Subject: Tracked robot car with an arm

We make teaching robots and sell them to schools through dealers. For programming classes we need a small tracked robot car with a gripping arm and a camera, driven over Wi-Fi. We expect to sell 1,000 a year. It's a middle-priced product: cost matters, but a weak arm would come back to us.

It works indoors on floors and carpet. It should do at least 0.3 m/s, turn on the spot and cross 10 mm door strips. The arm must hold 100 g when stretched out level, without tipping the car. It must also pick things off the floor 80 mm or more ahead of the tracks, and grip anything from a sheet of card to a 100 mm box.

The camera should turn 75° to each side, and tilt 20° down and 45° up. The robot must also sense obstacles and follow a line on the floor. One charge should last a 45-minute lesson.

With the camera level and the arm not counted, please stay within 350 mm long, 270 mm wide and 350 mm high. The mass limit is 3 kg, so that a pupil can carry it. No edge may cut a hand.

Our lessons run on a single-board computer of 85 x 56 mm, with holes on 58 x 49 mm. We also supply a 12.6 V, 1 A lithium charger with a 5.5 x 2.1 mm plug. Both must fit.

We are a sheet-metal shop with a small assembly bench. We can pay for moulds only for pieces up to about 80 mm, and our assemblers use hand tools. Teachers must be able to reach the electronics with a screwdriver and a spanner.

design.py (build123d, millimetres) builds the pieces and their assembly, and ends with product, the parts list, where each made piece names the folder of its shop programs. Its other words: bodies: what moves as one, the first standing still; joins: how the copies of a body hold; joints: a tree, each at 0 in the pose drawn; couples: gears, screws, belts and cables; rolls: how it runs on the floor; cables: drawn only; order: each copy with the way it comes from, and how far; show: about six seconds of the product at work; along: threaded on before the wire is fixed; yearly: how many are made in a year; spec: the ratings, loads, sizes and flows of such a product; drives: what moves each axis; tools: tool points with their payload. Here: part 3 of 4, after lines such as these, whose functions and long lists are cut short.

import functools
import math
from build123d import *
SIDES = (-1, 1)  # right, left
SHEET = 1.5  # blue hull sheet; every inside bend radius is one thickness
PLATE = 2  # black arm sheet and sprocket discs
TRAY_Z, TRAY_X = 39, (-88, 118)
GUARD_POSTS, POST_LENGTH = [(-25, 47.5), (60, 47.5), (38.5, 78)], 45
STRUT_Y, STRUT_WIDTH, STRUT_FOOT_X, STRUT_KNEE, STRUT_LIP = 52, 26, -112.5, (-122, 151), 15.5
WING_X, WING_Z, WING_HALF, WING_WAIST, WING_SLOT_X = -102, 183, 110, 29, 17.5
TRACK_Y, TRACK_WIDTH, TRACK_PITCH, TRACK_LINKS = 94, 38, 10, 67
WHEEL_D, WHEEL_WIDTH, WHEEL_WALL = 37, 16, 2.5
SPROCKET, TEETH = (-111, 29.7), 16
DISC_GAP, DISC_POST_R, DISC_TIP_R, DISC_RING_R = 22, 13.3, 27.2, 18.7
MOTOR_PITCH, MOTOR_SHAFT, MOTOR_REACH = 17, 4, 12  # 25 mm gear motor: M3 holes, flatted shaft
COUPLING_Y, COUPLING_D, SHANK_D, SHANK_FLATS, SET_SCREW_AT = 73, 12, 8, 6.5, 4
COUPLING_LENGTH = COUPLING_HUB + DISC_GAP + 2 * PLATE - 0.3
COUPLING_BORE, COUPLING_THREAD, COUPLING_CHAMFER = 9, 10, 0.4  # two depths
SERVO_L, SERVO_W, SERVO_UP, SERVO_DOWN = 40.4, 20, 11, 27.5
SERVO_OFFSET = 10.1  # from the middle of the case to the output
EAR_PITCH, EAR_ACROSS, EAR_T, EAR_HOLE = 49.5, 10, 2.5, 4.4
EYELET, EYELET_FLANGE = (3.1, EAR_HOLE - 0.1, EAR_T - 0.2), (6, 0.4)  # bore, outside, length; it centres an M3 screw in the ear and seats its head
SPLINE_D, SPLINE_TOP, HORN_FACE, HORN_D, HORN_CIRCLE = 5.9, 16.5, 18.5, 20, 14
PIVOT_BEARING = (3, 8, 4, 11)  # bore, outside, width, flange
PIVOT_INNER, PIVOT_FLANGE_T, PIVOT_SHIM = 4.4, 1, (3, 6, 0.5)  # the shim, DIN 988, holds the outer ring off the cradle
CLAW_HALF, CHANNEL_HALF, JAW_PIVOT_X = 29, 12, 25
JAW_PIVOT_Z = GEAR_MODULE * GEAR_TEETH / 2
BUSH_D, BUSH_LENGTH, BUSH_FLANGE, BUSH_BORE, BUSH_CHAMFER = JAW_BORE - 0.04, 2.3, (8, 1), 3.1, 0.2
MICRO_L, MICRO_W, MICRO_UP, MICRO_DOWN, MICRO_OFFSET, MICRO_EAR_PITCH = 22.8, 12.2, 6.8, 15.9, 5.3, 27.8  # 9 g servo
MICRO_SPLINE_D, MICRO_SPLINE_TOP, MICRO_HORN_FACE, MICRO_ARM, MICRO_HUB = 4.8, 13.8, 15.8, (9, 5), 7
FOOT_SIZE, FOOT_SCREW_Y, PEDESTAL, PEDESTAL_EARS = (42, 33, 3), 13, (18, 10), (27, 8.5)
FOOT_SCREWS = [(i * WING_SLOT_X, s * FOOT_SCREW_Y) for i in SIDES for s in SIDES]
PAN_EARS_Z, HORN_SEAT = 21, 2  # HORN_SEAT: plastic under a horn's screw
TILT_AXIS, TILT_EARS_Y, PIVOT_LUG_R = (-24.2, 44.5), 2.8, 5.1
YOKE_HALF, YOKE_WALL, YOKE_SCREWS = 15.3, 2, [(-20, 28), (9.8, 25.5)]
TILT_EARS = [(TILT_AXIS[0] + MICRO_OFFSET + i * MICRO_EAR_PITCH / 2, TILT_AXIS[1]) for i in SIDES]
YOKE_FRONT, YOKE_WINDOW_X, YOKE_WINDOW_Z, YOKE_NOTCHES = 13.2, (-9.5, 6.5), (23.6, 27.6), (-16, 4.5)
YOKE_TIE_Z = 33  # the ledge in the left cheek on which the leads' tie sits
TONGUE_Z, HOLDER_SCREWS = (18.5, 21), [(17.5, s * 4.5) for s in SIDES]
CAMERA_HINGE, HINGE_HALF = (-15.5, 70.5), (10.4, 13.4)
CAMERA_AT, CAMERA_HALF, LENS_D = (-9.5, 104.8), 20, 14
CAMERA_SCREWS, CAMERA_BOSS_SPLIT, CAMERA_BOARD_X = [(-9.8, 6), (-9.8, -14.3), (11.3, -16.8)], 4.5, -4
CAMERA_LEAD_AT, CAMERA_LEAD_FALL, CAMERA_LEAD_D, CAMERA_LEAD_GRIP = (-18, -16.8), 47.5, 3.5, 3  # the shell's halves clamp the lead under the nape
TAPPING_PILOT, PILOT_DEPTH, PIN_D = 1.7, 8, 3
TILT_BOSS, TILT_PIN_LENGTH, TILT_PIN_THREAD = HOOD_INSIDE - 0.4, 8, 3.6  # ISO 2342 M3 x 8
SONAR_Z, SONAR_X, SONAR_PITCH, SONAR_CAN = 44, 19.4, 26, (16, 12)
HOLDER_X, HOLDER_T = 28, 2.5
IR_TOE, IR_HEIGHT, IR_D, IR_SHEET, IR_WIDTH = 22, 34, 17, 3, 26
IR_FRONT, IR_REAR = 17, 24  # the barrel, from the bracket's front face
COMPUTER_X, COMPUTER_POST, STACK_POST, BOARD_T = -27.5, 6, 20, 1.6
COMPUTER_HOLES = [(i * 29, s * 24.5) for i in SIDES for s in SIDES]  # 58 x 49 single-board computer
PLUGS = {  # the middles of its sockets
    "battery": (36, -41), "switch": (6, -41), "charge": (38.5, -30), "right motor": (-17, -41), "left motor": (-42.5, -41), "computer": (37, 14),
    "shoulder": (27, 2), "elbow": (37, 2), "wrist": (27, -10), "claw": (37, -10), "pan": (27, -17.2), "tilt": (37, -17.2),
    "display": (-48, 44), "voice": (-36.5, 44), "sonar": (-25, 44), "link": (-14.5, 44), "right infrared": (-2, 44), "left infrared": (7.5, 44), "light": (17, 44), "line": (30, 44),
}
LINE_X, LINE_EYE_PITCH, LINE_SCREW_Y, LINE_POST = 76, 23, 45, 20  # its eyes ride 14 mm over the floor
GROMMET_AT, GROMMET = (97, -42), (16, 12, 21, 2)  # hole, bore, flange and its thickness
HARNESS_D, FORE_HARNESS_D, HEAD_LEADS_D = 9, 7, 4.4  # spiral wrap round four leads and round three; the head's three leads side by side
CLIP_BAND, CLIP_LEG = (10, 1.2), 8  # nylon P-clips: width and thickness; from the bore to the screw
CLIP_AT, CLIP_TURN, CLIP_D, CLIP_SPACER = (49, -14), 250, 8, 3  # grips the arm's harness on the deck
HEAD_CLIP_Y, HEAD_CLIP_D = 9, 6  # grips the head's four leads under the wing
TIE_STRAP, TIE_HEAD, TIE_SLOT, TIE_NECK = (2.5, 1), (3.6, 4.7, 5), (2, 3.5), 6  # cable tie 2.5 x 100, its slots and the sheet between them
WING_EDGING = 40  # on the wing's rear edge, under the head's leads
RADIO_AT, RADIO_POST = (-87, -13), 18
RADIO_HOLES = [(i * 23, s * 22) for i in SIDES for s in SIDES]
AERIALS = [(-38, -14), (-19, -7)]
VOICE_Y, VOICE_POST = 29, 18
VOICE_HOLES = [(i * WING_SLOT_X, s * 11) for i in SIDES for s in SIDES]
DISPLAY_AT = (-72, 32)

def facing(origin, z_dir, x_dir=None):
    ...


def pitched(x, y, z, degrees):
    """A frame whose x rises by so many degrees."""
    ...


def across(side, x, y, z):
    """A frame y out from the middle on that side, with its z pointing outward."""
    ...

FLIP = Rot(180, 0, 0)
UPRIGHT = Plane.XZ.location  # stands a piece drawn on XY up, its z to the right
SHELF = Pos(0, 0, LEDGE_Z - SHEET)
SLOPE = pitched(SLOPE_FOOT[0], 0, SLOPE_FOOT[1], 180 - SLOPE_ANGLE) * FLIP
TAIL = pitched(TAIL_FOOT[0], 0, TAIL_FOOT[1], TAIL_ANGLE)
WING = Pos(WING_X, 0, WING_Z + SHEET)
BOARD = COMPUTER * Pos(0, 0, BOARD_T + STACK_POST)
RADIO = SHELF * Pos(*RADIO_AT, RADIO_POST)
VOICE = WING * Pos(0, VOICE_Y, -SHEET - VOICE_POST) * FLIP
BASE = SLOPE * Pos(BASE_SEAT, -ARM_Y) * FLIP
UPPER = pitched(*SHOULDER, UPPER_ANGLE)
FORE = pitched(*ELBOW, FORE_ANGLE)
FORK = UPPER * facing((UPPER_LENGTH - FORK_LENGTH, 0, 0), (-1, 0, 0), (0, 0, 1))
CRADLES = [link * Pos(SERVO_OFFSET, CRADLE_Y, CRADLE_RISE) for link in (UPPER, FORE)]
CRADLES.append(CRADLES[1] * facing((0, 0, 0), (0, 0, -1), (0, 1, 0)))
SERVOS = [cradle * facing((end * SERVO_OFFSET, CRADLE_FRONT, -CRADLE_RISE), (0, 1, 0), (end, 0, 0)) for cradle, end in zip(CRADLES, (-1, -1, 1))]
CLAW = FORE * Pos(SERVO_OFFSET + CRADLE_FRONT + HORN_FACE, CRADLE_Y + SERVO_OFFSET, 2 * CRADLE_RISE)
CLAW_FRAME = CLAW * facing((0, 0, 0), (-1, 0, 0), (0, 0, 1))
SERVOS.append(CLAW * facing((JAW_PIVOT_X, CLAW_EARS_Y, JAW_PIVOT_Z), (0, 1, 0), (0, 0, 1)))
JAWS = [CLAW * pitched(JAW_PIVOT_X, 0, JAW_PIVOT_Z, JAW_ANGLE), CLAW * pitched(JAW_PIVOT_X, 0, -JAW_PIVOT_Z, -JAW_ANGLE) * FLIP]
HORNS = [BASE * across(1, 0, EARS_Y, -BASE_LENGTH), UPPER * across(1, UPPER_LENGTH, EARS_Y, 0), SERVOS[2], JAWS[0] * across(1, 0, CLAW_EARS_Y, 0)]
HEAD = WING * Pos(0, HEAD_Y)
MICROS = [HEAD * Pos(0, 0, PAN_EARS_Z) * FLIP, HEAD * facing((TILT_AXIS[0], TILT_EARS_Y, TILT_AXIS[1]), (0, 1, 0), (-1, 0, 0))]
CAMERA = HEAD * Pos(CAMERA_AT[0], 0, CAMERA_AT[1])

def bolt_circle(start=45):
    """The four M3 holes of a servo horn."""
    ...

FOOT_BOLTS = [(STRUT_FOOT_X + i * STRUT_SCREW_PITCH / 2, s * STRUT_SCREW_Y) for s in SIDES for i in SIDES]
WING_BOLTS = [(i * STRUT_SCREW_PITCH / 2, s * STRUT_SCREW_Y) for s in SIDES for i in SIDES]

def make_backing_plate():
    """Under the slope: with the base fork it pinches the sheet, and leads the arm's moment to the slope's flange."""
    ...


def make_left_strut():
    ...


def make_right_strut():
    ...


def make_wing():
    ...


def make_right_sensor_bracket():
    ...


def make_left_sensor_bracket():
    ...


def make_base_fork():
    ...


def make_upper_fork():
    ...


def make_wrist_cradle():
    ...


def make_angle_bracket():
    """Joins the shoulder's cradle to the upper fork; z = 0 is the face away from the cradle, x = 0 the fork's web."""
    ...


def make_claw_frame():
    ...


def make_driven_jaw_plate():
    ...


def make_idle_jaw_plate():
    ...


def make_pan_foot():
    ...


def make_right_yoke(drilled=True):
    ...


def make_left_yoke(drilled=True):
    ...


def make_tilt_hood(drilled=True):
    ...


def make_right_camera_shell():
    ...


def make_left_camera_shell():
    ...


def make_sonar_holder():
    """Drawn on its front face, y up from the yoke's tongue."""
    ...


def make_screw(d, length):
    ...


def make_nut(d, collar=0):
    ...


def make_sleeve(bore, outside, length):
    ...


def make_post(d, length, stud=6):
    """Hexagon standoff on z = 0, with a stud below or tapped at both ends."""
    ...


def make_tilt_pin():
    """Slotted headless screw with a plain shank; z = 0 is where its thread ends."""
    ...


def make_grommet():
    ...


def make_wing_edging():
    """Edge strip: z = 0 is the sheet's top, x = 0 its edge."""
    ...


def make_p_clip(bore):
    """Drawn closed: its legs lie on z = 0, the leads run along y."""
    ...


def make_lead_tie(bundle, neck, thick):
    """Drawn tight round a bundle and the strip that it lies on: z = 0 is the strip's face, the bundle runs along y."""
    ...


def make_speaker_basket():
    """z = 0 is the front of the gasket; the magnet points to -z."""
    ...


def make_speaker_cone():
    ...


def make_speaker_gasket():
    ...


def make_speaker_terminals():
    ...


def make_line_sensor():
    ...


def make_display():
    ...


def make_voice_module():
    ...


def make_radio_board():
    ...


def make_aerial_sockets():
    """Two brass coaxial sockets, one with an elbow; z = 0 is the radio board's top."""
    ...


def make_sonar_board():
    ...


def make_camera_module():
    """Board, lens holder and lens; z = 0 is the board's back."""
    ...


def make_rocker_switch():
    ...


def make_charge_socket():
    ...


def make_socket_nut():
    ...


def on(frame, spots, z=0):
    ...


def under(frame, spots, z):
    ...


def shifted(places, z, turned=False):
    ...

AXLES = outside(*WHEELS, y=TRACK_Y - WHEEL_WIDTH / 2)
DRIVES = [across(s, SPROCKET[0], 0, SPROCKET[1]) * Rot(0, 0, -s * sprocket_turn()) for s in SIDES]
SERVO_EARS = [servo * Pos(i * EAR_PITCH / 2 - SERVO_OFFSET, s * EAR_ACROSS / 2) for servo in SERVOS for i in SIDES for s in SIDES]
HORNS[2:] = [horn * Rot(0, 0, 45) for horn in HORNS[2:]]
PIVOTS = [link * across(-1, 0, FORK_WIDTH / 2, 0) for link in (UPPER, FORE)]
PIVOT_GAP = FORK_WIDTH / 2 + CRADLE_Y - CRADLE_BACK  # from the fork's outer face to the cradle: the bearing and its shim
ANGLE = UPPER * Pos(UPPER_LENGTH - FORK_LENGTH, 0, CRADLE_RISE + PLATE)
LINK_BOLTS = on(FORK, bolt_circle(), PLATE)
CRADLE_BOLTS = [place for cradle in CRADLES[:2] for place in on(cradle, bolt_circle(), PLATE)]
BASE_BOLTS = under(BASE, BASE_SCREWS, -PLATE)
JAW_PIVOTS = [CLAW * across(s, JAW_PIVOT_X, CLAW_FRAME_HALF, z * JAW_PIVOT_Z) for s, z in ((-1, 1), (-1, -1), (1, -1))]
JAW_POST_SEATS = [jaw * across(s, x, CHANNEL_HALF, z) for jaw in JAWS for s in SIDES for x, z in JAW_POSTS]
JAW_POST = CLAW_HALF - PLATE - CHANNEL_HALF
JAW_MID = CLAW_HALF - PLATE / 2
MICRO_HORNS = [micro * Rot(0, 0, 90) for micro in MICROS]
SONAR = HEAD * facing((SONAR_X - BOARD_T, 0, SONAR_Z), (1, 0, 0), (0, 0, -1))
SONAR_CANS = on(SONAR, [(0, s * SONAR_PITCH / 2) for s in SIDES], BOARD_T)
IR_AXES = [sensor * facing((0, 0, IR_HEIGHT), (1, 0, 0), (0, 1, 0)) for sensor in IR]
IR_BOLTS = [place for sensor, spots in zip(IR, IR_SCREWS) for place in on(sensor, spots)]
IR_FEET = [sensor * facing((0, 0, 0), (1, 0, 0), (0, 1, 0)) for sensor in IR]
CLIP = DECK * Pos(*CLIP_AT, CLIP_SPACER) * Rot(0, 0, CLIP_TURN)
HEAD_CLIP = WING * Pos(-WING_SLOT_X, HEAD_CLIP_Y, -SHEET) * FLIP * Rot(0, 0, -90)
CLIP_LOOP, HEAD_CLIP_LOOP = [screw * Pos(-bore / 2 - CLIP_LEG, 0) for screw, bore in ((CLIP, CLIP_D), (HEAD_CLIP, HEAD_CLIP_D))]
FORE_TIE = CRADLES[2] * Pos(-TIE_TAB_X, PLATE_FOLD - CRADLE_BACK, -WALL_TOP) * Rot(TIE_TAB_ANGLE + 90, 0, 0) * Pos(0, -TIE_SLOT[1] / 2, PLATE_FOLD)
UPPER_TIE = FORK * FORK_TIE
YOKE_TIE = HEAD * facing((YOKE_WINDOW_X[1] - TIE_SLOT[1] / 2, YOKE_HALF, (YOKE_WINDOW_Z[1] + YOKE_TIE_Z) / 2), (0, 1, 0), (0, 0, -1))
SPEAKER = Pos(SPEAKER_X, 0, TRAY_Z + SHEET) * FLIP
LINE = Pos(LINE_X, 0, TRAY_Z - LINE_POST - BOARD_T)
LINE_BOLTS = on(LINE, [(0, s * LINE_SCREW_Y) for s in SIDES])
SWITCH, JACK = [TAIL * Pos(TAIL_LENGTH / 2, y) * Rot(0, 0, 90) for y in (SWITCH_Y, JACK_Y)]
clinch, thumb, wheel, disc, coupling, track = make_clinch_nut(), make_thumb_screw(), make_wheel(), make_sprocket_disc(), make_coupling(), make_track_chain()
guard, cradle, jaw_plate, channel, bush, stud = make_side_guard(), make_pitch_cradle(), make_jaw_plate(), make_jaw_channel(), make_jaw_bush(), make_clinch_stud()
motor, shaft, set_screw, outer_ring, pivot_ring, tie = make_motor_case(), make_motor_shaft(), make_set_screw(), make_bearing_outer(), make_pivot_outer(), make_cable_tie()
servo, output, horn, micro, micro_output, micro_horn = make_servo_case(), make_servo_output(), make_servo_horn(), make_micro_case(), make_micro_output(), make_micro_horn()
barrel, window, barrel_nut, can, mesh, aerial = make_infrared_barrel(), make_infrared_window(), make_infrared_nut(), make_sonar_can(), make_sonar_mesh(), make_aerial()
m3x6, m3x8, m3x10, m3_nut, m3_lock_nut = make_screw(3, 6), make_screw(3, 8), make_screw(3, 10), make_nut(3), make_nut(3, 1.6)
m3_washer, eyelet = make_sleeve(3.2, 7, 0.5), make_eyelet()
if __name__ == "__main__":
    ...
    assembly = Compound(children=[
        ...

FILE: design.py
        *[place * make_screw(2.5, 6) for place in on(BOARD, COMPUTER_HOLES, BOARD_T)],  # Board screw
        SPEAKER * make_speaker_basket(),  # Speaker basket-1
        SPEAKER * make_speaker_cone(),  # Speaker cone-1
        SPEAKER * make_speaker_gasket(),  # Speaker gasket-1
        SPEAKER * make_speaker_terminals(),  # Speaker terminals-1
        Pos(*GROMMET_AT, TRAY_Z + SHEET) * make_grommet(),  # Grommet-1
        LINE * make_line_sensor(),  # Line sensor-1
        *[place * make_post(3, LINE_POST) for place in shifted(LINE_BOLTS, BOARD_T + LINE_POST, True)],  # Line post
        *[place * FLIP * m3x6 for place in LINE_BOLTS],  # Line screw
        *[place * m3_lock_nut for place in shifted(LINE_BOLTS, BOARD_T + LINE_POST + SHEET)],  # Line nut
        SWITCH * make_rocker_switch(),  # Main switch-1
        JACK * make_charge_socket(),  # Charge socket-1
        JACK * Pos(0, 0, -SHEET) * FLIP * make_socket_nut(),  # Socket nut-1
        SHELF * Pos(DISPLAY_AT) * make_display(),  # Display-1
        *[place * make_post(3, RADIO_POST) for place in on(RADIO, RADIO_HOLES, -RADIO_POST)],  # Radio post
        *[place * m3_nut for place in under(RADIO, RADIO_HOLES, -RADIO_POST - SHEET)],  # Radio nut
        RADIO * make_radio_board(),  # Radio board-1
        RADIO * Pos(0, 0, BOARD_T) * make_aerial_sockets(),  # Aerial sockets-1
        *[RADIO * Pos(*spot, BOARD_T + z) * aerial for spot, z in zip(AERIALS, (11.5, 15))],  # Aerial
        *[place * m3x8 for place in on(RADIO, RADIO_HOLES, BOARD_T)],  # Radio screw
        CLIP * Pos(0, 0, -CLIP_SPACER - SHEET) * stud,  # Clip stud-1
        CLIP * Pos(0, 0, -CLIP_SPACER) * make_sleeve(3.2, 8, CLIP_SPACER),  # Clip spacer-1
        CLIP_LOOP * make_p_clip(CLIP_D),  # Harness clip-1
        HEAD_CLIP_LOOP * make_p_clip(HEAD_CLIP_D),  # Head clip-1
        HEAD_CLIP * Pos(0, 0, -SHEET) * FLIP * m3x10,  # Clip screw-1
        *[place * m3_washer for place in shifted([CLIP, HEAD_CLIP], 2 * CLIP_BAND[1])],  # Clip washer
        *[place * m3_lock_nut for place in shifted([CLIP, HEAD_CLIP], 2 * CLIP_BAND[1] + 0.5)],  # Clip nut
        FORE_TIE * make_lead_tie(FORE_HARNESS_D, TIE_NECK, PLATE),  # Forearm tie-1
        UPPER_TIE * make_lead_tie(HARNESS_D, TIE_NECK, PLATE),  # Upper arm tie-1
        YOKE_TIE * make_lead_tie(HEAD_LEADS_D, YOKE_TIE_Z - YOKE_WINDOW_Z[1], YOKE_WALL),  # Yoke tie-1
        IR_FEET[0] * make_right_sensor_bracket(),  # Right sensor bracket-1
        IR_FEET[1] * make_left_sensor_bracket(),  # Left sensor bracket-1
        *[place * m3x10 for place in shifted(IR_BOLTS, IR_SHEET)],  # Bracket screw
        *[place * m3_lock_nut for place in shifted(IR_BOLTS, -SHEET, True)],  # Bracket nut
        *[place * barrel for place in IR_AXES],  # Infrared sensor
        *[place * window for place in shifted(IR_AXES, IR_FRONT)],  # Infrared window
        *[place * barrel_nut for place in IR_AXES + shifted(IR_AXES, -IR_SHEET, True)],  # Infrared nut
        Pos(0, -STRUT_Y, 0) * UPRIGHT * make_right_strut(),  # Right strut-1
        Pos(0, STRUT_Y, 0) * UPRIGHT * make_left_strut(),  # Left strut-1
        WING * make_wing(),  # Wing-1
        WING * Pos(-WING_WAIST, 0) * make_wing_edging(),  # Wing edging-1

        *[place * m3x10 for place in on(SHELF, FOOT_BOLTS, 2 * SHEET)],  # Strut screw
        *[place * m3x8 for place in on(WING, WING_BOLTS)],  # Wing screw
        *[place * m3_lock_nut for place in under(SHELF, FOOT_BOLTS, -SHEET) + under(WING, WING_BOLTS, -2 * SHEET)],  # Strut nut
        *[place * make_post(3, VOICE_POST, 0) for place in on(VOICE, VOICE_HOLES, -VOICE_POST)],  # Voice post
        VOICE * make_voice_module(),  # Voice module-1
        *[place * m3x8 for place in under(VOICE, VOICE_HOLES, -VOICE_POST - SHEET) + on(VOICE, VOICE_HOLES, BOARD_T)],  # Voice screw
        BASE * make_base_fork(),  # Base fork-1
        BASE * Pos(0, 0, SHEET + PLATE) * make_backing_plate(),  # Backing plate-1
        *[place * m3x10 for place in BASE_BOLTS[:2]],  # Base screw
        *[place * m3x10 for place in BASE_BOLTS[2:]],  # Black base screw
        *[place * m3_lock_nut for place in shifted(BASE_BOLTS, -2 * PLATE - SHEET, True)],  # Base nut
        *[place * cradle for place in CRADLES[:2]],  # Pitch cradle
        CRADLES[2] * make_wrist_cradle(),  # Wrist cradle-1
        ANGLE * make_angle_bracket(),  # Angle bracket-1
        FORK * make_upper_fork(),  # Upper fork-1
        *[place * m3x8 for place in LINK_BOLTS],  # Link screw
        *[place * m3_lock_nut for place in shifted(LINK_BOLTS, -2 * PLATE, True)],  # Link nut
        *[place * m3x6 for place in CRADLE_BOLTS],  # Cradle screw
        *[place * clinch for place in shifted(CRADLE_BOLTS, -2 * PLATE, True)],  # Cradle nut
        SERVOS[0] * servo,  # Shoulder servo-1
        SERVOS[0] * output,  # Shoulder output-1
        HORNS[0] * horn,  # Shoulder horn-1
        *[place * servo for place in SERVOS[1:]],  # Arm servo
        *[place * output for place in SERVOS[1:]],  # Servo output
        *[place * horn for place in HORNS[1:]],  # Servo horn
        *[place * m3x6 for place in shifted(HORNS, HORN_FACE)],  # Spline screw
        *[place * make_screw(3, 5) for hub in HORNS for place in on(hub, bolt_circle(0), HORN_FACE + PLATE)],  # Horn screw
        *[place * eyelet for place in shifted(SERVO_EARS, EAR_T)],  # Ear eyelet
        *[place * m3x10 for place in shifted(SERVO_EARS, EAR_T + EYELET_FLANGE[1])],  # Ear screw
        *[place * m3_lock_nut for place in shifted(SERVO_EARS, -PLATE, True)],  # Ear nut
        *[place * pivot_ring for place in PIVOTS],  # Pivot outer ring
        *[place * make_sleeve(PIVOT_BEARING[0], PIVOT_INNER, PIVOT_BEARING[2]) for place in shifted(PIVOTS, PIVOT_SHIM[2] - PIVOT_GAP)],  # Pivot inner ring
        *[place * make_sleeve(*PIVOT_SHIM) for place in shifted(PIVOTS, -PIVOT_GAP)],  # Pivot shim
        *[place * m3x8 for place in shifted(PIVOTS, PIVOT_FLANGE_T)],  # Pivot screw
        *[place * clinch for place in shifted(PIVOTS, -PIVOT_GAP - PLATE, True)],  # Pivot nut
        CLAW_FRAME * make_claw_frame(),  # Claw frame-1
        *[jaw * Pos(0, y * JAW_MID, 0) * UPRIGHT * jaw_plate for jaw, y in zip(JAWS, SIDES)],  # Jaw plate
        JAWS[0] * Pos(0, JAW_MID, 0) * UPRIGHT * make_driven_jaw_plate(),  # Driven jaw plate-1
        JAWS[1] * Pos(0, -JAW_MID, 0) * UPRIGHT * make_idle_jaw_plate(),  # Idle jaw plate-1
        *[jaw * UPRIGHT * channel for jaw in JAWS],  # Jaw channel
        *[place * make_post(3, JAW_POST) for place in JAW_POST_SEATS],  # Jaw post
        *[place * m3_nut for place in shifted(JAW_POST_SEATS, -PLATE, True)],  # Jaw nut
        *[place * m3x6 for place in shifted(JAW_POST_SEATS, JAW_POST + PLATE)],  # Jaw screw
        *[place * bush for place in JAW_PIVOTS],  # Jaw bush
        *[place * stud for place in shifted(JAW_PIVOTS, -PLATE)],  # Jaw stud
        *[place * m3_washer for place in shifted(JAW_PIVOTS, BUSH_FLANGE[1] + BUSH_LENGTH)],  # Jaw washer
        *[place * m3_lock_nut for place in shifted(JAW_PIVOTS, BUSH_FLANGE[1] + BUSH_LENGTH + 0.5)],  # Jaw lock nut
        HEAD * make_pan_foot(),  # Pan foot-1
        *[place * make_screw(2.5, 8) for place in on(HEAD, FOOT_SCREWS, FOOT_SIZE[2])],  # Foot screw
        *[place * make_nut(2.5, 0.75) for place in under(HEAD, FOOT_SCREWS, -SHEET)],  # Foot nut
        *[place * micro for place in MICROS],  # Head servo
        *[place * micro_output for place in MICROS],  # Head servo output
        *[place * micro_horn for place in MICRO_HORNS],  # Head servo horn
        *[place * make_screw(2, 8) for place in shifted(MICROS, MICRO_HORN_FACE + HORN_SEAT)],  # Head horn screw
        HEAD * UPRIGHT * make_right_yoke(),  # Right yoke-1
        HEAD * UPRIGHT * make_left_yoke(),  # Left yoke-1
        *[HEAD * across(1, x, YOKE_HALF, z) * make_screw(2.2, 22) for x, z in YOKE_SCREWS],  # Yoke screw
        *[HEAD * across(1, x, TILT_EARS_Y + EAR_T, z) * make_screw(2.2, 9.5) for x, z in TILT_EARS],  # Tilt ear screw
        HEAD * make_tilt_hood(),  # Tilt hood-1
        HEAD * across(-1, TILT_AXIS[0], TILT_BOSS, TILT_AXIS[1]) * make_tilt_pin(),  # Tilt pin-1
        HEAD * facing((HOLDER_X, 0, TONGUE_Z[1]), (1, 0, 0), (0, 1, 0)) * make_sonar_holder(),  # Sonar holder-1
        *[place * make_screw(2, 8) for place in on(HEAD, HOLDER_SCREWS, TONGUE_Z[1] + HOLDER_T)],  # Holder screw
        *[place * make_nut(2, 0.6) for place in under(HEAD, HOLDER_SCREWS, TONGUE_Z[0])],  # Holder nut
        SONAR * make_sonar_board(),  # Sonar board-1
        *[place * can for place in SONAR_CANS],  # Sonar can
        *[place * mesh for place in shifted(SONAR_CANS, SONAR_CAN[1] - 1.5)],  # Sonar mesh
        CAMERA * UPRIGHT * make_right_camera_shell(),  # Right camera shell-1
        CAMERA * UPRIGHT * make_left_camera_shell(),  # Left camera shell-1
        CAMERA * facing((CAMERA_BOARD_X, 0, 0), (1, 0, 0), (0, 0, -1)) * make_camera_module(),  # Camera module-1
        *[CAMERA * across(1, x, CAMERA_HALF, z) * make_screw(2.2, 22) for x, z in CAMERA_SCREWS],  # Camera screw
        HEAD * across(1, CAMERA_HINGE[0], HINGE_HALF[1], CAMERA_HINGE[1]) * make_screw(2.2, 9.5),  # Hinge screw-1
    ])


# ---- The product's lists
X, Y, Z = (1, 0, 0), (0, 1, 0), (0, 0, 1)
BLUE, BLACK, MOULDED = "#1456c8 anodised aluminium", "#1c1c1e anodised aluminium", "#242426 plastic"


def nos(piece, *numbers):
    return [f"{piece}-{n}" for n in numbers]


def span(piece, first, last):
    return nos(piece, *range(first, last + 1))


def spot(frame, *point):
    return [round(v, 3) for v in (frame * Pos(*point or (0, 0, 0))).position]


def way(frame, *direction):
    return [round(v, 5) for v in (frame * Pos(*direction)).position - frame.position]


def put(copies, direction=None, travel=20, frame=Pos()):
    step = {"put": [copies] if isinstance(copies, str) else copies}
    return step | {"from": way(frame, *direction), "travel": travel} if direction else step


def group(name, *steps):
    return {"group": name, "steps": list(steps)}


def made(folder, material, finish, **more):
    return {"folder": folder, "material": material, "finish": finish, **more}


def unit(name, material, finish, grams, *threads, **more):
    return {"bought": name, "material": material, "finish": finish, "grams": grams, **({"threads": list(threads)} if threads else {}), **more}


def thread(male, d, start, end, at=(0, 0)):
    return {"male": male, "d": d, "pitch": {2: 0.4, 2.5: 0.45, 3: 0.5, 4: 0.7}.get(d, 1), "from": [*at, start], "to": [*at, end]}


def standard(name, finish, *pieces):
    return {piece: {"bought": name, "finish": finish} for piece in pieces}


def standoff(d, length, material, grams, stud=6):
    depth = min(length - 0.5, 8)
    kind = f"male-female hexagon standoff M{d} x {length:g} + {stud}" if stud else f"hexagon standoff M{d} x {length:g}, female-female"
    return unit(f"{kind}, {material}", material, "brass" if material == "brass" else "white plastic", grams, thread(False, d, length, length - depth), thread(bool(stud), d, 0, -stud if stud else depth))


MOTOR = "gear motor 25 mm, 12 V, 34:1, 150 rpm, 0.29 N m loaded, 0.93 N m stalled"
SERVO = "hobby servo standard 60 g, digital, metal gears, 180 deg, 2 N m at 6 V, with aluminium disc horn"
# The same case and motor, geared half as low again: it holds the stretched arm and its load, and is too slow to tip the robot when it stops
SHOULDER_SERVO = "hobby servo standard 65 g, digital, steel gears 410:1, 180 deg, 3 N m and 0.24 s/60 deg at 6 V, with aluminium disc horn"
MICRO = "hobby servo micro 9 g, plastic gears, 180 deg, 0.15 N m, with horn"
INFRARED, ULTRASONIC = "infrared proximity sensor, 17 mm barrel, 5 V", "ultrasonic ranging module of the HC-SR04 kind, 5 V, with a 4-pin PH socket on its back"
WIRELESS, LOUDSPEAKER = "Wi-Fi radio module 5 V 1 W, with two aerials", "small loudspeaker 36 x 5.5, 8 ohm, 0.5 W"
PIVOT = "cup ball bearing for servo brackets 3 x 8 x 4, flange 11"
BLUE_PIECES = ["Right wall", "Left wall", "Floor tray", "Tail plate", "Rear shelf", "Nose deck", "Front plate", "Arm slope", "Top deck", "Side guard", "Right strut", "Left strut", "Wing", "Sprocket disc"]
BLACK_PIECES = ["Base fork", "Backing plate", "Upper fork", "Pitch cradle", "Wrist cradle", "Angle bracket", "Claw frame", "Jaw plate", "Jaw channel"]
MOULDED_PIECES = ["Wheel", "Pan foot", "Left yoke", "Tilt hood", "Right camera shell", "Left camera shell"]
PIECES = {
    **{name: made(name.lower().replace(" ", "_"), material, finish) for names, material, finish in (
        (BLUE_PIECES, "aluminium 5052-H32", BLUE), (BLACK_PIECES, "aluminium 5052-H32", BLACK), (["Driven jaw plate", "Idle jaw plate"], "aluminium 6061-T6", BLACK),
        (MOULDED_PIECES, "ABS", MOULDED), (["Right sensor bracket", "Left sensor bracket", "Sonar holder"], "acrylic", "clear"), (["Light diffuser"], "acrylic", "white plastic"),
        (["Jaw bush"], "brass C360", "brass"), (["Drive board"], "FR4", "green")) for name in names},
    "Coupling": made("coupling", "brass C360", "brass", threads=[thread(False, 4, COUPLING_LENGTH, COUPLING_LENGTH - COUPLING_THREAD),
                                                                 {"male": False, "d": 3, "pitch": 0.5, "from": [0, COUPLING_D / 2, SET_SCREW_AT], "to": [0, MOTOR_SHAFT / 2, SET_SCREW_AT]}]),
    "Right yoke": made("right_yoke", "ABS", MOULDED, threads=[thread(False, PIN_D, TILT_BOSS, YOKE_HALF - YOKE_WALL, TILT_AXIS)]),
    # Screws in metal that have no lock nut go in with medium thread locker; thumb screws, and screws in or through plastics, stay dry.
    **standard("ISO7045 M3x6", "nickel", "Panel screw", "Deck screw", "Motor screw", "Sprocket screw", "Line screw", "Cradle screw", "Spline screw", "Jaw screw"),
    **standard("ISO7045 M3x6", "blackened steel", "Black panel screw"),
    **standard("ISO7045 M3x5", "nickel", "Horn screw"),
    **standard("ISO7045 M3x8", "nickel", "Radio screw", "Voice screw", "Wing screw", "Link screw", "Pivot screw"),
    **standard("ISO7045 M3x10", "nickel", "Bracket screw", "Clip screw", "Strut screw", "Base screw", "Ear screw"),
    **standard("ISO7045 M3x10", "blackened steel", "Black base screw"),
    **standard("ISO7045 M3x12", "blackened steel", "Light screw"),
    **standard("STUD M3x12", "nickel", "Jaw stud", "Clip stud"),
    **standard("ISO7045 M4x8", "nickel", "Hub screw"),
    **standard("ISO7045 M6x45", "nickel", "Axle screw"),
    **standard("ISO7045 M2.5x6", "nickel", "Board screw"),
    **standard("ISO7045 M2.5x8", "nickel", "Foot screw"),
    **standard("ISO7045 M2x8", "nickel", "Head horn screw", "Holder screw"),
    **standard("TAPPING 2.2x9.5", "blackened steel", "Tilt ear screw", "Hinge screw"),
    **standard("TAPPING 2.2x22", "blackened steel", "Yoke screw", "Camera screw"),
    **standard("ISO4026 M3x4", "blackened steel", "Set screw"),
    **standard("ISO10511 M2", "nickel", "Holder nut"),
    **standard("ISO4032 M2.5", "nickel", "Computer nut"),
    **standard("ISO10511 M2.5", "nickel", "Foot nut"),
    **standard("ISO4032 M3", "nickel", "Post nut", "Radio nut", "Jaw nut"),
    **standard("ISO10511 M3", "nickel", "Light nut", "Line nut", "Clip nut", "Bracket nut", "Strut nut", "Base nut", "Link nut", "Ear nut", "Jaw lock nut"),
    **standard("ISO7040 M6", "zinc steel", "Axle nut"),
    **standard("ISO7089 M3", "nickel", "Jaw washer", "Clip washer"),
    **standard("ISO7089 M4", "nickel", "Hub washer"),
    **standard("CLINCH M3", "zinc steel", "Panel nut", "Deck nut", "Cradle nut", "Pivot nut"),
    **standard("BEARING 626", "steel", "Bearing outer ring", "Bearing inner ring"),
    "Main switch": unit("rocker switch 21 x 15, snap-in, on-off, 20 A at 12 V DC", "PA6", "black plastic", 4),
    **standard("JACK 5.5x2.1", "black plastic", "Charge socket"),
    # Its teeth bite through the anodising, and tie the hull to the drive board's ground through the brass posts; they are left off
    "Earth washer": unit("serrated lock washer DIN 6798 A, M2.5", "steel", "zinc steel", 0.05),
    "Tilt pin": unit("slotted headless screw with shank ISO 2342 M3 x 8", "steel", "blackened steel", 0.4, thread(True, PIN_D, 0, -TILT_PIN_THREAD)),
    "Ear eyelet": unit("flanged servo mounting eyelet for M3, 4.3 x 2.3, flange 6, nickel-plated brass", "brass", "nickel", 0.2),
    "Pivot shim": unit("shim ring 3 x 6 x 0.5, steel, DIN 988", "steel", "steel", 0.08),
    "Idler washer": unit("large or penny washer ISO7093 M6, 18 x 1.6, zinc steel", "steel", "zinc steel", 2.8),
    "Socket nut": unit("panel nut M8 x 1", "brass", "nickel", 1, thread(False, 8, 0, 2)),
    **{name: unit("knurled thumb screw M3 x 6, head 12 x 4", "steel", "nickel", 3.7, thread(True, 3, 0, -6)) for name in ("Panel thumb screw", "Deck thumb screw", "Guard thumb screw")},
    "Guard post": standoff(3, POST_LENGTH, "brass", 9.8),
    "Sprocket post": standoff(3, DISC_GAP, "brass", 3.9, 0),
    "Jaw post": standoff(3, JAW_POST, "brass", 3.3),
    "Line post": standoff(3, LINE_POST, "brass", 4.3),
    "Computer post": standoff(2.5, COMPUTER_POST, "brass", 1.1),
    "Stack post": standoff(2.5, STACK_POST, "brass", 3.6),
    "Radio post": standoff(3, RADIO_POST, "nylon", 0.5),
    "Voice post": standoff(3, VOICE_POST, "nylon", 0.4, 0),
    "Axle spacer": unit("round spacer M6 x 16, bore 6.2, outside 10, nylon", "nylon", "white plastic", 0.9),
    # The idlers take the track's pull and keep its tension, so their clamp is all metal; the road wheels bear only the weight
    "Idler spacer": unit("aluminium round spacer M6 x 16, plain, outside 12", "aluminium", "aluminium", 3.6),
    "Bearing spacer": unit("round spacer M6 x 4, bore 6.2, outside 9, aluminium", "aluminium", "aluminium", 0.4),
    "Battery tie": unit("releasable cable tie 3.6 x 250, nylon", "nylon", "white plastic", 1.2, flexible=True),
    **{piece: unit("cable tie 2.5 x 100, nylon, 80 N", "nylon", "black plastic", 0.3, flexible=True) for piece in ("Forearm tie", "Upper arm tie", "Yoke tie")},
    "Harness clip": unit(f"nylon P-clip {CLIP_D} mm, 10 wide, M4, black", "PA6", "black plastic", 0.75),
    "Head clip": unit(f"nylon P-clip {HEAD_CLIP_D} mm, 10 wide, M4, black", "PA6", "black plastic", 0.65),
    "Clip spacer": unit("round spacer M3 x 3, bore 3.2, outside 8, nylon", "nylon", "black plastic", 0.15),
    "Wing edging": unit(f"nylon edge grommet strip for 1.5 mm sheet, self-adhesive, black, cut to {WING_EDGING}", "PA6", "black plastic", 0.3, flexible=True),
    "Slot edging": unit("nylon edge grommet strip for 1.5 mm sheet, self-adhesive, black, cut to 50", "PA6", "black plastic", 0.4, flexible=True),
    "Grommet": unit("rubber grommet for a 16 mm hole, 16 x 12, 1.5 mm panel", "rubber", "black rubber", 1.4),
    "Pivot outer ring": unit(PIVOT, "steel", "brass", 1.2),
    "Pivot inner ring": unit(PIVOT, "steel", "steel", 0.25),
    "Track chain": unit("track chain of a 1:16 model tank, 38 wide, 10 mm pitch, 67 acetal links on steel pins", "acetal (POM)", "#232325 plastic", 125),
    "Gear motor": unit(MOTOR, "steel", "zinc steel", 96, *[thread(False, 3, 0, -6, (i * MOTOR_PITCH / 2, 0)) for i in SIDES]),
    "Motor shaft": unit(MOTOR, "steel", "steel", 2),
    **{piece: unit(name, "PA6-GF30", "#2a2729 plastic", grams) for piece, name, grams in (("Shoulder servo", SHOULDER_SERVO, 63), ("Arm servo", SERVO, 58))},
    **{piece: unit(name, "steel", "brass", 1.5, thread(False, 3, SPLINE_TOP, SPLINE_TOP - 5.5)) for piece, name in (("Shoulder output", SHOULDER_SERVO), ("Servo output", SERVO))},
    **{piece: unit(name, "aluminium", "aluminium", 2.5, *[thread(False, 3, HORN_FACE, HORN_FACE - 3, hole) for hole in bolt_circle(0)]) for piece, name in (("Shoulder horn", SHOULDER_SERVO), ("Servo horn", SERVO))},
    "Head servo": unit(MICRO, "ABS", "#16357e plastic", 8.3),
    "Head servo output": unit(MICRO, "acetal (POM)", "white plastic", 0.3, thread(False, 2, MICRO_SPLINE_TOP, MICRO_SPLINE_TOP - 5.5)),
    "Head servo horn": unit(MICRO, "acetal (POM)", "black plastic", 0.3),
    "Battery": unit("lithium-ion battery pack 3S, 12.6 V, 2200 mAh, 20 A power cells, with protection board and thermistor that cut off hot or cold charging", "lithium-ion cells", "#1a3f9c plastic", 150),
    "Computer": unit("single-board computer 85 x 56, quad-core 1.5 GHz, 4 GB, 5 V 3 A, with gamepad receiver", "FR4", "green", 48),
    "Speaker basket": unit(LOUDSPEAKER, "zinc steel", "zinc steel", 8.5),
    "Speaker cone": unit(LOUDSPEAKER, "polyester film", "black", 0.26, flexible=True),
    "Speaker gasket": unit(LOUDSPEAKER, "grey board", "grey", 0.15),
    "Speaker terminals": unit(LOUDSPEAKER, "FR4", "green", 0.06),
    "Line sensor": unit("line and edge sensor board, four reflex eyes, 5 V", "FR4", "black plastic", 9),
    "Light strip": unit("colour LED strip, five WS2812, 5 V 1.5 W", "FR4", "white plastic", 3),
    "Display": unit("OLED display module 0.91 inch, I2C, 5 V, on adhesive foam", "FR4", "black plastic", 3),
    "Voice module": unit("voice recognition module with microphone and amplifier, 5 V", "FR4", "#8a8d90 plastic", 7),
    "Radio board": unit(WIRELESS, "FR4", "#a9adb0 plastic", 14),
    "Aerial sockets": unit(WIRELESS, "brass", "brass", 9),
    "Aerial": unit(WIRELESS, "TPE", "black plastic", 3),
    "Infrared sensor": unit(INFRARED, "ABS", "#f2c410 plastic", 14, thread(True, IR_D, IR_FRONT, 1 - IR_REAR)),
    "Infrared window": unit(INFRARED, "PC", "#17151c plastic", 0.5),
    "Infrared nut": unit("plastic lock nut M17 x 1", "PA6", "black plastic", 0.9, thread(False, IR_D, 0, 5)),
    "Sonar board": unit(ULTRASONIC, "FR4", "#2b4f9e plastic", 4),
    "Sonar can": unit(ULTRASONIC, "aluminium", "aluminium", 2),
    "Sonar mesh": unit(ULTRASONIC, "steel", "#3a3a3c paint", 0.2),
    "Camera module": unit("USB camera module 720p with 160 deg lens and microphone, 5 V", "FR4", "#141416 plastic", 11),
}


def servo_unit(k):
    """Case, output and horn of the arm's servos, counted from the shoulder."""
    return ["Shoulder servo-1", "Shoulder output-1", "Shoulder horn-1"] if k == 1 else [f"{piece}-{k - 1}" for piece in ("Arm servo", "Servo output", "Servo horn")]


def four(piece, k):
    return span(piece, 4 * k - 3, 4 * k)


def servo_body(k):
    return [servo_unit(k)[0], *four("Ear eyelet", k), *four("Ear screw", k), *four("Ear nut", k)]


def horn_body(k):
    return [*servo_unit(k)[1:], f"Spline screw-{k}", *four("Horn screw", k)]


def jaw_body(k):
    return [f"Jaw plate-{k}", f"Jaw channel-{k}", *four("Jaw post", k), *four("Jaw nut", k), *four("Jaw screw", k)]


def cradle_body(k):
    return [f"Pitch cradle-{k}", *four("Cradle nut", k), *four("Cradle screw", k), f"Pivot inner ring-{k}", f"Pivot shim-{k}", f"Pivot screw-{k}", f"Pivot nut-{k}"]


def sprocket_body(k):
    return [f"Motor shaft-{k}", f"Coupling-{k}", f"Set screw-{k}", f"Hub washer-{k}", f"Hub screw-{k}", *span("Sprocket disc", 2 * k - 1, 2 * k), *span("Sprocket post", 3 * k - 2, 3 * k),
            *span("Sprocket screw", 3 * k - 2, 3 * k), *span("Sprocket screw", 3 * k + 4, 3 * k + 6)]


HANDS = ("right", "left")
WHEEL_NAMES = [f"{hand} {name}" for hand in HANDS for name in ("rear road wheel", "middle road wheel", "front road wheel", "front idler", "top idler")]
BODIES = {
    "hull": ["Right wall-1", "Left wall-1"],
    **{f"{hand} sprocket": sprocket_body(k) for k, hand in enumerate(HANDS, 1)},
    **{name: [f"Wheel-{k}", *span("Bearing outer ring", 2 * k - 1, 2 * k)] for k, name in enumerate(WHEEL_NAMES, 1)},
    "upper arm": [*servo_body(1), *cradle_body(1), "Angle bracket-1", "Upper fork-1", *span("Link screw", 1, 4), *span("Link nut", 1, 4), *horn_body(2), "Pivot outer ring-2", "Upper arm tie-1"],
    "forearm": [*servo_body(2), *cradle_body(2), "Wrist cradle-1", *servo_body(3), "Forearm tie-1"],
    "palm": ["Claw frame-1", *horn_body(3), *servo_body(4), *[f"{piece}-{k}" for piece in ("Jaw bush", "Jaw stud", "Jaw washer", "Jaw lock nut") for k in (1, 2, 3)]],
    "upper jaw": ["Driven jaw plate-1", *horn_body(4), *jaw_body(1)],
    "lower jaw": ["Idle jaw plate-1", *jaw_body(2)],
    "yoke": ["Right yoke-1", "Left yoke-1", "Tilt pin-1", "Sonar holder-1", "Sonar board-1", "Yoke tie-1",
             *[f"{piece}-{k}" for piece in ("Head servo", "Yoke screw", "Tilt ear screw", "Holder screw", "Holder nut", "Sonar can", "Sonar mesh") for k in (1, 2)]],
    "camera": ["Tilt hood-1", "Head servo output-2", "Head servo horn-2", "Head horn screw-2", "Right camera shell-1", "Left camera shell-1", "Camera module-1", *span("Camera screw", 1, 3), "Hinge screw-1"],
}
PANELS = ("Rear shelf-1", "Tail plate-1", "Nose deck-1", "Front plate-1", "Arm slope-1", "Floor tray-1")
JOINS = [
    *[[nut, name, "press"] for k, name in enumerate(PANELS, 1) for nut in four("Panel nut", k)],
    *[[f"Deck nut-{k}", "Right wall-1" if k < 3 else "Left wall-1", "press"] for k in range(1, 5)],
    *[[nut, f"Pitch cradle-{k}", "press"] for k in (1, 2) for nut in (f"Pivot nut-{k}", *four("Cradle nut", k))],
    *[[stud, "Claw frame-1", "press"] for stud in span("Jaw stud", 1, 3)], ["Clip stud-1", "Top deck-1", "press"],
    ["Pivot outer ring-1", "Base fork-1", "glue"], ["Pivot outer ring-2", "Upper fork-1", "glue"],
    *[[f"Bearing outer ring-{k}", f"Wheel-{(k + 1) // 2}", "press"] for k in range(1, 21)],
    *[[f"Battery tie-{k}", name, "tie"] for k in (1, 2) for name in ("Battery-1", "Floor tray-1")],
    ["Speaker gasket-1", "Floor tray-1", "glue"], ["Display-1", "Rear shelf-1", "glue"], ["Main switch-1", "Tail plate-1", "snap"], ["Grommet-1", "Floor tray-1", "snap"],
    ["Forearm tie-1", "Wrist cradle-1", "tie"], ["Upper arm tie-1", "Upper fork-1", "tie"], ["Yoke tie-1", "Left yoke-1", "tie"],
    ["Slot edging-1", "Top deck-1", "glue"], ["Wing edging-1", "Wing-1", "glue"], *[[f"Sonar can-{k}", "Sonar holder-1", "glue"] for k in (1, 2)],
]


def hinge(name, parent, child, frame, axis=Y, travel=None):
    return {"name": name, "type": "hinge", "on": parent, "moves": child, "at": spot(frame), "axis": way(frame, *axis), **({"range": travel} if travel else {})}


JOINTS = [
    *[hinge(f"{hand} track", "hull", f"{hand} sprocket", Pos(SPROCKET[0], s * TRACK_Y, SPROCKET[1])) for s, hand in zip(SIDES, HANDS)],
    *[hinge(name, "hull", name, Pos(spot(axle, 0, 0, WHEEL_WIDTH / 2))) for name, axle in zip(WHEEL_NAMES, AXLES)],
    hinge("shoulder", "hull", "upper arm", UPPER, travel=[0, 180]) | {"after": {"elbow": -92, "claw": 20}},
    hinge("elbow", "upper arm", "forearm", FORE, travel=[-136, 44]) | {"after": {"shoulder": 55, "claw": 20}},
    hinge("wrist", "forearm", "palm", CLAW, X, [-90, 90]),
    hinge("claw", "palm", "upper jaw", JAWS[0], travel=[-15.5, 23.4]),  # 125 mm open; shut, the tips touch with the gears' backlash of 1 deg taken up
    hinge("lower jaw", "palm", "lower jaw", CLAW * Pos(JAW_PIVOT_X, 0, -JAW_PIVOT_Z)),
    hinge("pan", "hull", "yoke", HEAD * Pos(0, 0, PEDESTAL[1]), Z, [-90, 90]),
    # The horn is clocked so that the servo's 180 deg reach beyond both ends. The controller keeps the hood off the pan servo, and the camera 5 mm over the wing at every pan
    hinge("tilt", "yoke", "camera", HEAD * Pos(TILT_AXIS[0], 0, TILT_AXIS[1]), travel=[-120, 25]),
]


def clinched(k):
    """A cross panel with its clinch nuts pressed in from inside."""
    nuts = four("Panel nut", k)
    return put(PANELS[k - 1]), put(nuts[:2], Y, 6), put(nuts[2:], (0, -1, 0), 6)


def both_sides(right, left, travel=20):
    return put(right, (0, -1, 0), travel), put(left, Y, travel)


def wall_steps(k, s):
    """A side wall with its motor."""
    out, inward = (0, s, 0), (0, -s, 0)
    return group(f"side {k}", put(("Right wall-1", "Left wall-1")[k - 1]), put(span("Deck nut", 2 * k - 1, 2 * k), (0, 0, -1), 6), put([f"Gear motor-{k}", f"Motor shaft-{k}"], inward),
                 put(span("Motor screw", 2 * k - 1, 2 * k), out, 10), put(f"Guard post-{3 * k}", out, 10), put(f"Post nut-{k}", inward, 8))


def running_gear_steps(k, s):
    """The wheels and the sprocket of one side."""
    out, inward, wheels = (0, s, 0), (0, -s, 0), range(5 * k - 4, 5 * k + 1)
    hubs = [group(f"wheel {w}", put(f"Wheel-{w}"), put(nos("Bearing outer ring", 2 * w - 1) + nos("Bearing inner ring", 2 * w - 1), inward, 10), put(f"Bearing spacer-{w}", out),
                  put(nos("Bearing outer ring", 2 * w) + nos("Bearing inner ring", 2 * w), out, 10)) for w in wheels]
    sprocket = group(f"sprocket {k}", put(f"Sprocket disc-{2 * k - 1}"), put(span("Sprocket post", 3 * k - 2, 3 * k), out), put(span("Sprocket screw", 3 * k - 2, 3 * k), inward, 10),
                     put(f"Sprocket disc-{2 * k}", out), put(span("Sprocket screw", 3 * k + 4, 3 * k + 6), out, 10))
    return [*hubs, sprocket, put(f"Coupling-{k}", out, 15), put(f"Set screw-{k}", Y, 10, DRIVES[k - 1]), put(f"@sprocket {k}", out, 35), put(f"Hub washer-{k}", out, 5), put(f"Hub screw-{k}", out, 12),
            put(span("Axle spacer", 3 * k - 2, 3 * k) + span("Idler spacer", 2 * k - 1, 2 * k), out), put([f"@wheel {w}" for w in wheels], out, 35), put(nos("Axle screw", *wheels), out, 50),
            {"put": nos("Axle nut", *wheels[:3]), "path": [[0, -15 * s, 0], [0, 0, -20]]}, put(f"Idler washer-{k}", inward, 15), put(nos("Axle nut", *wheels[3:]), inward, 15)]


def cradle_steps(k, link):
    """A cradle with its clinch nuts and its servo; then the link is screwed to its back, which would bar the spanner from the ears' nuts."""
    frame = CRADLES[k - 1]
    return put(f"Pitch cradle-{k}"), put(f"Pivot nut-{k}", Y, 6), put(four("Cradle nut", k), DOWNWARD, 6, frame), *seat_servo(k), put(link, Z, 35, frame), put(four("Cradle screw", k), Z, 10, frame)


def seat_servo(k):
    """The wrist's servo is lowered a little ahead of its seat, and pushed back under the harness's tab."""
    frame = SERVOS[k - 1]
    servo = put(servo_unit(k), (0, -1, 0), 40, frame) if k < 3 else {"put": servo_unit(k), "path": [way(frame, 0, 0, 7), way(frame, 0, 40, 0)]}
    return servo, put(four("Ear eyelet", k), Z, 14, frame), put(four("Ear screw", k), Z, 14, frame), put(four("Ear nut", k), (0, 0, -1), 7, frame)


def close_fork(k):
    return (put(f"Pivot shim-{k}", (0, -1, 0), 8), put([f"Pivot outer ring-{k}", f"Pivot inner ring-{k}"], (0, -1, 0), 8), put(f"Pivot screw-{k}", (0, -1, 0), 12), put(four("Horn screw", k), Y, 10), put(f"Spline screw-{k}", Y, 10))


def jaw_steps(k):
    posts, nuts = four("Jaw post", k), four("Jaw nut", k)
    out = (0, -1 if k == 1 else 1, 0)
    back = (0, -out[1], 0)
    return group(f"jaw {k}", put(f"Jaw channel-{k}"), put(posts[:2], out, 10), put(nuts[:2], back, 6), put(posts[2:], back, 10), put(nuts[2:], out, 6))


def tied(*ties):
    return {"put": list(ties), "in_place": "tied"}


DOWNWARD, RIGHT, REAR = (0, 0, -1), (0, -1, 0), (-1, 0, 0)
ORDER = [
    *clinched(6),
    put(span("Computer post", 1, 4), Z, 10), put(span("Earth washer", 1, 4), DOWNWARD, 8), put(span("Computer nut", 1, 4), DOWNWARD, 8), put("Computer-1", Z), put(span("Stack post", 1, 4), Z, 10),
    put("Drive board-1", Z), put(span("Board screw", 1, 4), Z, 10), put("Battery-1", Z), tied(*span("Battery tie", 1, 2)),
    put([f"Speaker {part}-1" for part in ("basket", "cone", "gasket", "terminals")], Z), put("Grommet-1", Z, 10),
    wall_steps(1, -1), wall_steps(2, 1), *both_sides("@side 1", "@side 2", 90), *both_sides(nos("Guard post", 1, 2), nos("Guard post", 4, 5), 10),
    group("tail", *clinched(2), put("Main switch-1", Z, 25, TAIL), put("Charge socket-1", Z, 20, TAIL), put("Socket nut-1", DOWNWARD, 15, TAIL)), put("@tail", REAR, 60),
    group("shelf", *clinched(1), put("Display-1", Z), put(span("Radio post", 1, 4), Z, 10), put(span("Radio nut", 1, 4), DOWNWARD, 8),
          put(["Radio board-1", "Aerial sockets-1", "Aerial-1", "Aerial-2"], Z), put(span("Radio screw", 1, 4), Z, 10)), put("@shelf", REAR, 90),
    group("front", *clinched(4), put("Light strip-1", REAR, 10), put("Light diffuser-1", X, 10), put(span("Light screw", 1, 2), X, 14), put(span("Light nut", 1, 2), REAR, 8)), put("@front", X, 40),
    *both_sides(nos("Panel screw", 1, 2, 5) + ["Black panel screw-1"] + nos("Panel thumb screw", 1, 2), nos("Panel screw", 6, 7, 10) + ["Black panel screw-3"] + nos("Panel thumb screw", 4, 5), 10),
    *running_gear_steps(1, -1), *running_gear_steps(2, 1),
    put(span("Line post", 1, 2), DOWNWARD), put(span("Line nut", 1, 2), Z, 8), put("Line sensor-1", DOWNWARD), put(span("Line screw", 1, 2), DOWNWARD),
    group("nose", *clinched(3)), put("@nose", Z, 30), *both_sides(nos("Panel screw", 3, 4), nos("Panel screw", 8, 9), 10),
    put(["Right strut-1", "Left strut-1"], Z), put(span("Strut screw", 1, 4), Z, 12), put(span("Strut nut", 1, 4), DOWNWARD, 6),
    group("camera", put("Right camera shell-1"), put("Camera module-1", Y, 40), put("Left camera shell-1", Y, 25), put(span("Camera screw", 1, 3), Y, 28)),
    group("head", put("Right yoke-1"), put(["Head servo-1", "Head servo output-1", "Head servo horn-1"], Y), put(["Head servo-2", "Head servo output-2", "Head servo horn-2"], Y, 25),
          put(span("Tilt ear screw", 1, 2), Y), put("Left yoke-1", Y, 30), put(span("Yoke screw", 1, 2), Y, 25),
          put("Sonar holder-1", Z, 40), put(span("Holder screw", 1, 2), Z, 10), put(span("Holder nut", 1, 2), DOWNWARD, 6),
          {"put": ["Sonar board-1", *span("Sonar can", 1, 2), *span("Sonar mesh", 1, 2)], "path": [[-6.5, 0, 0], [0, 0, 40]]},
          put("Tilt hood-1", Z, 30), put("Tilt pin-1", RIGHT, 10), put("Head horn screw-2", Y, 12), put("@camera", Z), put("Hinge screw-1", Y, 12), tied("Yoke tie-1")),
    group("wing", put("Wing-1"), put("Wing edging-1", REAR, 10), put("Pan foot-1", Z), put(span("Foot screw", 1, 4), Z, 12), put(span("Foot nut", 1, 4), DOWNWARD, 8), put(span("Voice post", 1, 4), DOWNWARD),
          put(span("Voice screw", 1, 4), Z, 10), put("Voice module-1", DOWNWARD), put(span("Voice screw", 5, 8), DOWNWARD, 10), put("@head", Z), put("Head horn screw-1", DOWNWARD, 16),
          put("Clip screw-1", Z, 12), put("Head clip-1", DOWNWARD, 12), put("Clip washer-2", DOWNWARD, 10), put("Clip nut-2", DOWNWARD, 10)),
    put("@wing", Z, 40), put(span("Wing screw", 1, 4), Z, 12), put(span("Strut nut", 5, 8), DOWNWARD, 8),
    jaw_steps(1), jaw_steps(2),
    group("claw frame", put("Claw frame-1"), put(nos("Jaw stud", 1, 2), Y, 14), put("Jaw stud-3", RIGHT, 14)),

    group("forearm", *cradle_steps(2, "Wrist cradle-1"), *seat_servo(3),
          put("@claw frame", X, 20, CLAW), put(four("Horn screw", 3), X, 8, CLAW), put("Spline screw-3", X, 8, CLAW),
          *both_sides(nos("Jaw bush", 1, 2), "Jaw bush-3", 12),
          put(span("Jaw plate", 1, 2), RIGHT, 14), put(nos("Jaw washer", 1, 2), RIGHT, 10), put(nos("Jaw lock nut", 1, 2), RIGHT, 10),
          put(servo_unit(4), X, 40, CLAW), put(four("Ear eyelet", 4), Y, 22), put(four("Ear screw", 4), Y, 22), {"put": four("Ear nut", 4), "path": [[0, -7, 0], way(CLAW, 40, 0, 0)]},
          put("Driven jaw plate-1", Y, 10), put(four("Horn screw", 4), Y, 10), put("Spline screw-4", Y, 10), put("Idle jaw plate-1", Y, 14),
          put("Jaw washer-3", Y, 10), put("Jaw lock nut-3", Y, 10), *[put(f"@jaw {k}", Z, 50, jaw) for k, jaw in enumerate(JAWS, 1)], *both_sides(nos("Jaw screw", 1, 2, 7, 8), span("Jaw screw", 3, 6), 10)),
    group("link", put("Angle bracket-1"), put("Upper fork-1", X, 20, UPPER), put(span("Link screw", 1, 4), REAR, 10, UPPER), put(span("Link nut", 1, 4), X, 6, UPPER)),
    group("upper arm", *cradle_steps(1, "@link")),
    group("arm", *clinched(5), put("Base fork-1", Z, 20, SLOPE), put("Backing plate-1", DOWNWARD, 20, SLOPE),
          put(span("Base screw", 1, 2) + span("Black base screw", 1, 2), Z, 12, SLOPE), put(span("Base nut", 1, 4), DOWNWARD, 8, SLOPE),
          put("@upper arm", Z, 50, SLOPE), *close_fork(1), put("@forearm", Z, 60, FORE), *close_fork(2), tied("Forearm tie-1", "Upper arm tie-1")),
    put("@arm", Z, 60, SLOPE), *both_sides(["Black panel screw-2", "Panel thumb screw-3"], ["Black panel screw-4", "Panel thumb screw-6"], 10),
    group("deck", put("Top deck-1"), put("Clip stud-1", DOWNWARD, 14), put("Slot edging-1", REAR, 15),
          put(["Right sensor bracket-1", "Left sensor bracket-1"], Z), put(span("Bracket screw", 1, 4), Z, 12), put(span("Bracket nut", 1, 4), DOWNWARD, 8),
          *[step for k in (1, 2) for step in (put([f"Infrared sensor-{k}", f"Infrared window-{k}"], Z, 35, IR_AXES[k - 1]), put(f"Infrared nut-{k}", Z, 20, IR_AXES[k - 1]),
                                              put(f"Infrared nut-{k + 2}", DOWNWARD, 28, IR_AXES[k - 1]))]),
    # The deck lies beside the open hull while the arm's and the infrared leads are passed through its slot and every lead is plugged in; the bights in them reach so far.
    # The deck goes on, the slack is pushed down its slot, and the clip on top is closed last. With that one nut off, the deck can be laid aside again.
    {"put": ["@deck"], "path": [[0, 0, 1], [-45, 0, 0], [0, 0, 6], [0, -160, 0]]},
    put([*span("Deck screw", 1, 2), "Deck thumb screw-1"], Z, 10), {"put": ["Deck thumb screw-2"], "path": [[0, 0, 8], [30, 0, 0]]},
    *[{"put": [copy], "path": [[0, 0, 12], [-40, 0, 0]]} for copy in ("Clip spacer-1", "Harness clip-1", "Clip washer-1", "Clip nut-1")],
    {"put": span("Track chain", 1, 2), "in_place": "wound"},  # each is closed by its last pin, and tensioned by the top idler in its slot
    *both_sides("Side guard-1", "Side guard-2"), *both_sides(span("Guard thumb screw", 1, 3), span("Guard thumb screw", 4, 6), 10),
]


def cable(d, colour, *points):
    """A cable through points (body, x, y, z), smooth from each to the next."""
    places = [Vector(point[1:]) for point in points]
    steps = [(b - a) / (b - a).length ** 2 for a, b in zip(places, places[1:])]
    ways = [(a + b).normalized() for a, b in zip(steps[:1] + steps, steps + steps[-1:])]
    return {"d": d, "finish": f"{colour} rubber", "through": [[point[0], spot(Pos(place)), spot(Pos(heading))] for point, place, heading in zip(points, places, ways)]}


def ribbon(colours, *points, core=1.2):
    return [cable(core, colour, *[(body, x, y + core * (k - (len(colours) - 1) / 2), z) for body, x, y, z in points]) for k, colour in enumerate(colours)]


def run(body, *points, aside=(0, 0, 0)):
    return [(body, *(Vector(point) + aside)) for point in points]


def outlet(body, frame, point, direction, straight=3):
    """Where a lead leaves its unit."""
    return run(body, spot(frame, *point), spot(frame, *(Vector(point) + Vector(direction) * straight)))


def plug(name, dx=0, dy=0):
    """Down into a socket of the drive board."""
    return run("hull", *[spot(BOARD, PLUGS[name][0] + dx, PLUGS[name][1] + dy, z) for z in (17, 5)])


def gripped(body, frame, height, length):
    """Straight through a tie or a clip, along its y."""
    return outlet(body, frame, (0, -length / 2, height), Y, length)


# The arm's harness is gripped three times: tied to the wrist cradle's tab, tied to the upper fork, and squeezed 1 mm by the clip on the deck; there its leads are taped up to fill the wrap.
# Each lead joins it above a grip, so no pull reaches a servo or a plug. 130 mm between the ties serve the elbow, a loop of 195 mm the shoulder; the claw's lead has its own loop behind the wrist.
CLAW_RUN = run("forearm", (50, 12, 281), (31, 11, 273))
ELBOW_RUN = [*gripped("forearm", FORE_TIE, FORE_HARNESS_D / 2, 4), *run("forearm", (6, 11, 231)), *run("upper arm", (8, 13, 205), (38, -2, 180))]
SHOULDER_RUN = [*gripped("upper arm", UPPER_TIE, HARNESS_D / 2, 6), *run("upper arm", (94, -10, 180), (110, -16, 184)),
                *run("hull", (123, -29, 184), (129, -45, 176), (125, -57, 164), (113, -61, 151), (97, -54, 142), (87, -41, 140), (81, -28, 143), (71, -13, 151)),
                *gripped("hull", CLIP_LOOP, CLIP_D / 2 + CLIP_BAND[1], CLIP_BAND[0])[::-1], *run("hull", (33, 2, 151), (21, 2, 143), (13, 1, 134))]
# Inside the hull these leads lie in bights, 260 mm and more from the deck's slot to their plugs
ARM_BIGHT = run("hull", (4, 1, 123), (-14, 6, 119), (-24, 21, 119), (-14, 36, 120), (10, 38, 119), (32, 32, 115), (44, 16, 109), (37, 0, 101), (20, -4, 97))
INFRARED_BIGHT = run("hull", (-9, -18, 133), (-3, -37, 127), (16, -47, 124), (40, -46, 121), (55, -29, 116), (58, -2, 109), (50, 28, 104), (24, 45, 103), (-8, 50, 102))
HARNESS = ELBOW_RUN + SHOULDER_RUN + ARM_BIGHT
WRIST_LOOP = [*run("palm", *[spot(CLAW, *point) for point in ((19, -15, 34), (8, -10, 37), (-1, 6, 38), (-6, 22, 37))]),
              *run("forearm", *[spot(CLAW, *point) for point in ((-9, 29, 29), (-7, 22, 22), (-4, 6, 26), (-3, -7, 31))])]
# The head's leads are gripped at both ends of their loops: the camera's by its shell, the others by the tie on the yoke, and all four by the clip under the wing.
# The loops, 150 and 105 mm, serve every pan and tilt, and draw nothing past the wing's edge, which is edged
CAMERA_LEAD = CAMERA * pitched(CAMERA_LEAD_AT[0], 0, CAMERA_LEAD_AT[1], CAMERA_LEAD_FALL)
CAMERA_LOOP = [*outlet("camera", CAMERA_LEAD, (13.5, 0, 0), REAR, 17.5), *run("camera", (-139, -18, 262)), *run("hull", (-150, -2, 249), (-158, 18, 230), (-159, 22, 205), (-151, 11, 186), (-138, 1, 179))]
PAN_LOOP = [*gripped("yoke", YOKE_TIE, HEAD_LEADS_D / 2, 4), *run("yoke", (-113, 1, 215)), *run("hull", (-129, 12, 214), (-143, 17, 203), (-147, 11, 188), (-138, 2, 179))]
IN_HEAD_CLIP = gripped("hull", HEAD_CLIP_LOOP, HEAD_CLIP_D / 2 + CLIP_BAND[1], CLIP_BAND[0])
SERVO_LEAD, MICRO_LEAD = (SERVO_L / 2 - SERVO_OFFSET + 1, 0, 4 - SERVO_DOWN), (MICRO_L / 2 - MICRO_OFFSET, 0, 3 - MICRO_DOWN)
UNDER_WING = run("hull", (-109, -4, 174), (-106, -7, 161), (-98, -7, 146), (-84, -2, 138), (-66, 2, 136), (-44, -8, 122))


def stacked(points, dz):
    return [(body, x, y, z + dz) for body, x, y, z in points]


RED, YELLOW, ORANGE, BROWN = "#b0232a", "#f0b818", "#e8641c", "#5a3218"
SERVO_CORES = (YELLOW, RED, BROWN)  # pulse, plus, ground

# Supply: 3S pack, 9 to 12.6 V, 20 A with its own protection > XT30 plug, 1.5 mm2 > 15 A blade fuse > 20 A main switch, which cuts every drive > +12V.
#   Every branch has its limit. With both tracks, shoulder, elbow and claw stalled at once the pack gives 12.8 A at 11.1 V and 14.4 A at 9 V.
#   +12V: two 12 A transistor bridges with dead time, each to one track motor (2 A rated, 4.5 A stalled) by a red and a black 0.75 mm2 wire;
#     a shunt and a comparator chop each at 2.95 A, and the microcontroller stops a track that stays at the limit for a second
#   +6VA, 5 A converter: shoulder and elbow servos (2.3 A stalled each); each servo has a three-core lead with its pulse from the microcontroller
#   +6VB, 5 A converter: wrist, claw, pan and tilt servos, 3.6 A with one stalled and the rest moving; the converter limits the current if all four jam.
#     The claw has a supply switch and a shunt. The microcontroller closes it until 0.8 A has flowed for 0.3 s, then eases it to 0.25 A: 0.22 N m, where the payload needs 0.16.
#     That is 1.5 W, 18 K on its case, for as long as it holds; if it stays over 0.35 A for 3 s, or the microcontroller is in reset, its supply is switched off
#   +5V, 5 A converter with a clamp diode, 3.6 A: computer (3 A), camera and radio on its USB ports, two infrared sensors, sonar, line sensor, light strip, display, voice module with its speaker
#   +3V3, 0.1 A: the microcontroller, on a serial link to the computer. The servos carry their own drivers and potentiometers; there are no brakes, encoders or fans.
#   Charge: the kit's 12.6 V, 1 A lithium charger > socket > blocking diode > cut-off above 14 V > 1.1 A resettable fuse > pack; the socket's pin is dead without it
# At the boards each lead ends in a keyed plug, which is left off, simplified. No plug fits a socket of another voltage: charge is XH, computer Micro-Fit, link ZH, servos KK, sensors PH
CABLES = [
    cable(FORE_HARNESS_D, "black", *CLAW_RUN, *ELBOW_RUN, *SHOULDER_RUN[:2]),  # spiral wrap
    cable(HARNESS_D, "black", *SHOULDER_RUN),
    *ribbon(SERVO_CORES, *outlet("upper arm", SERVOS[0], SERVO_LEAD, X), *run("upper arm", (139, 5, 142), (130, 2, 136), (114, 3, 140), (92, 3, 153), (68, 2, 165), (56, -1, 171), (58, -7, 178)),
            *SHOULDER_RUN, *ARM_BIGHT, *plug("shoulder")),
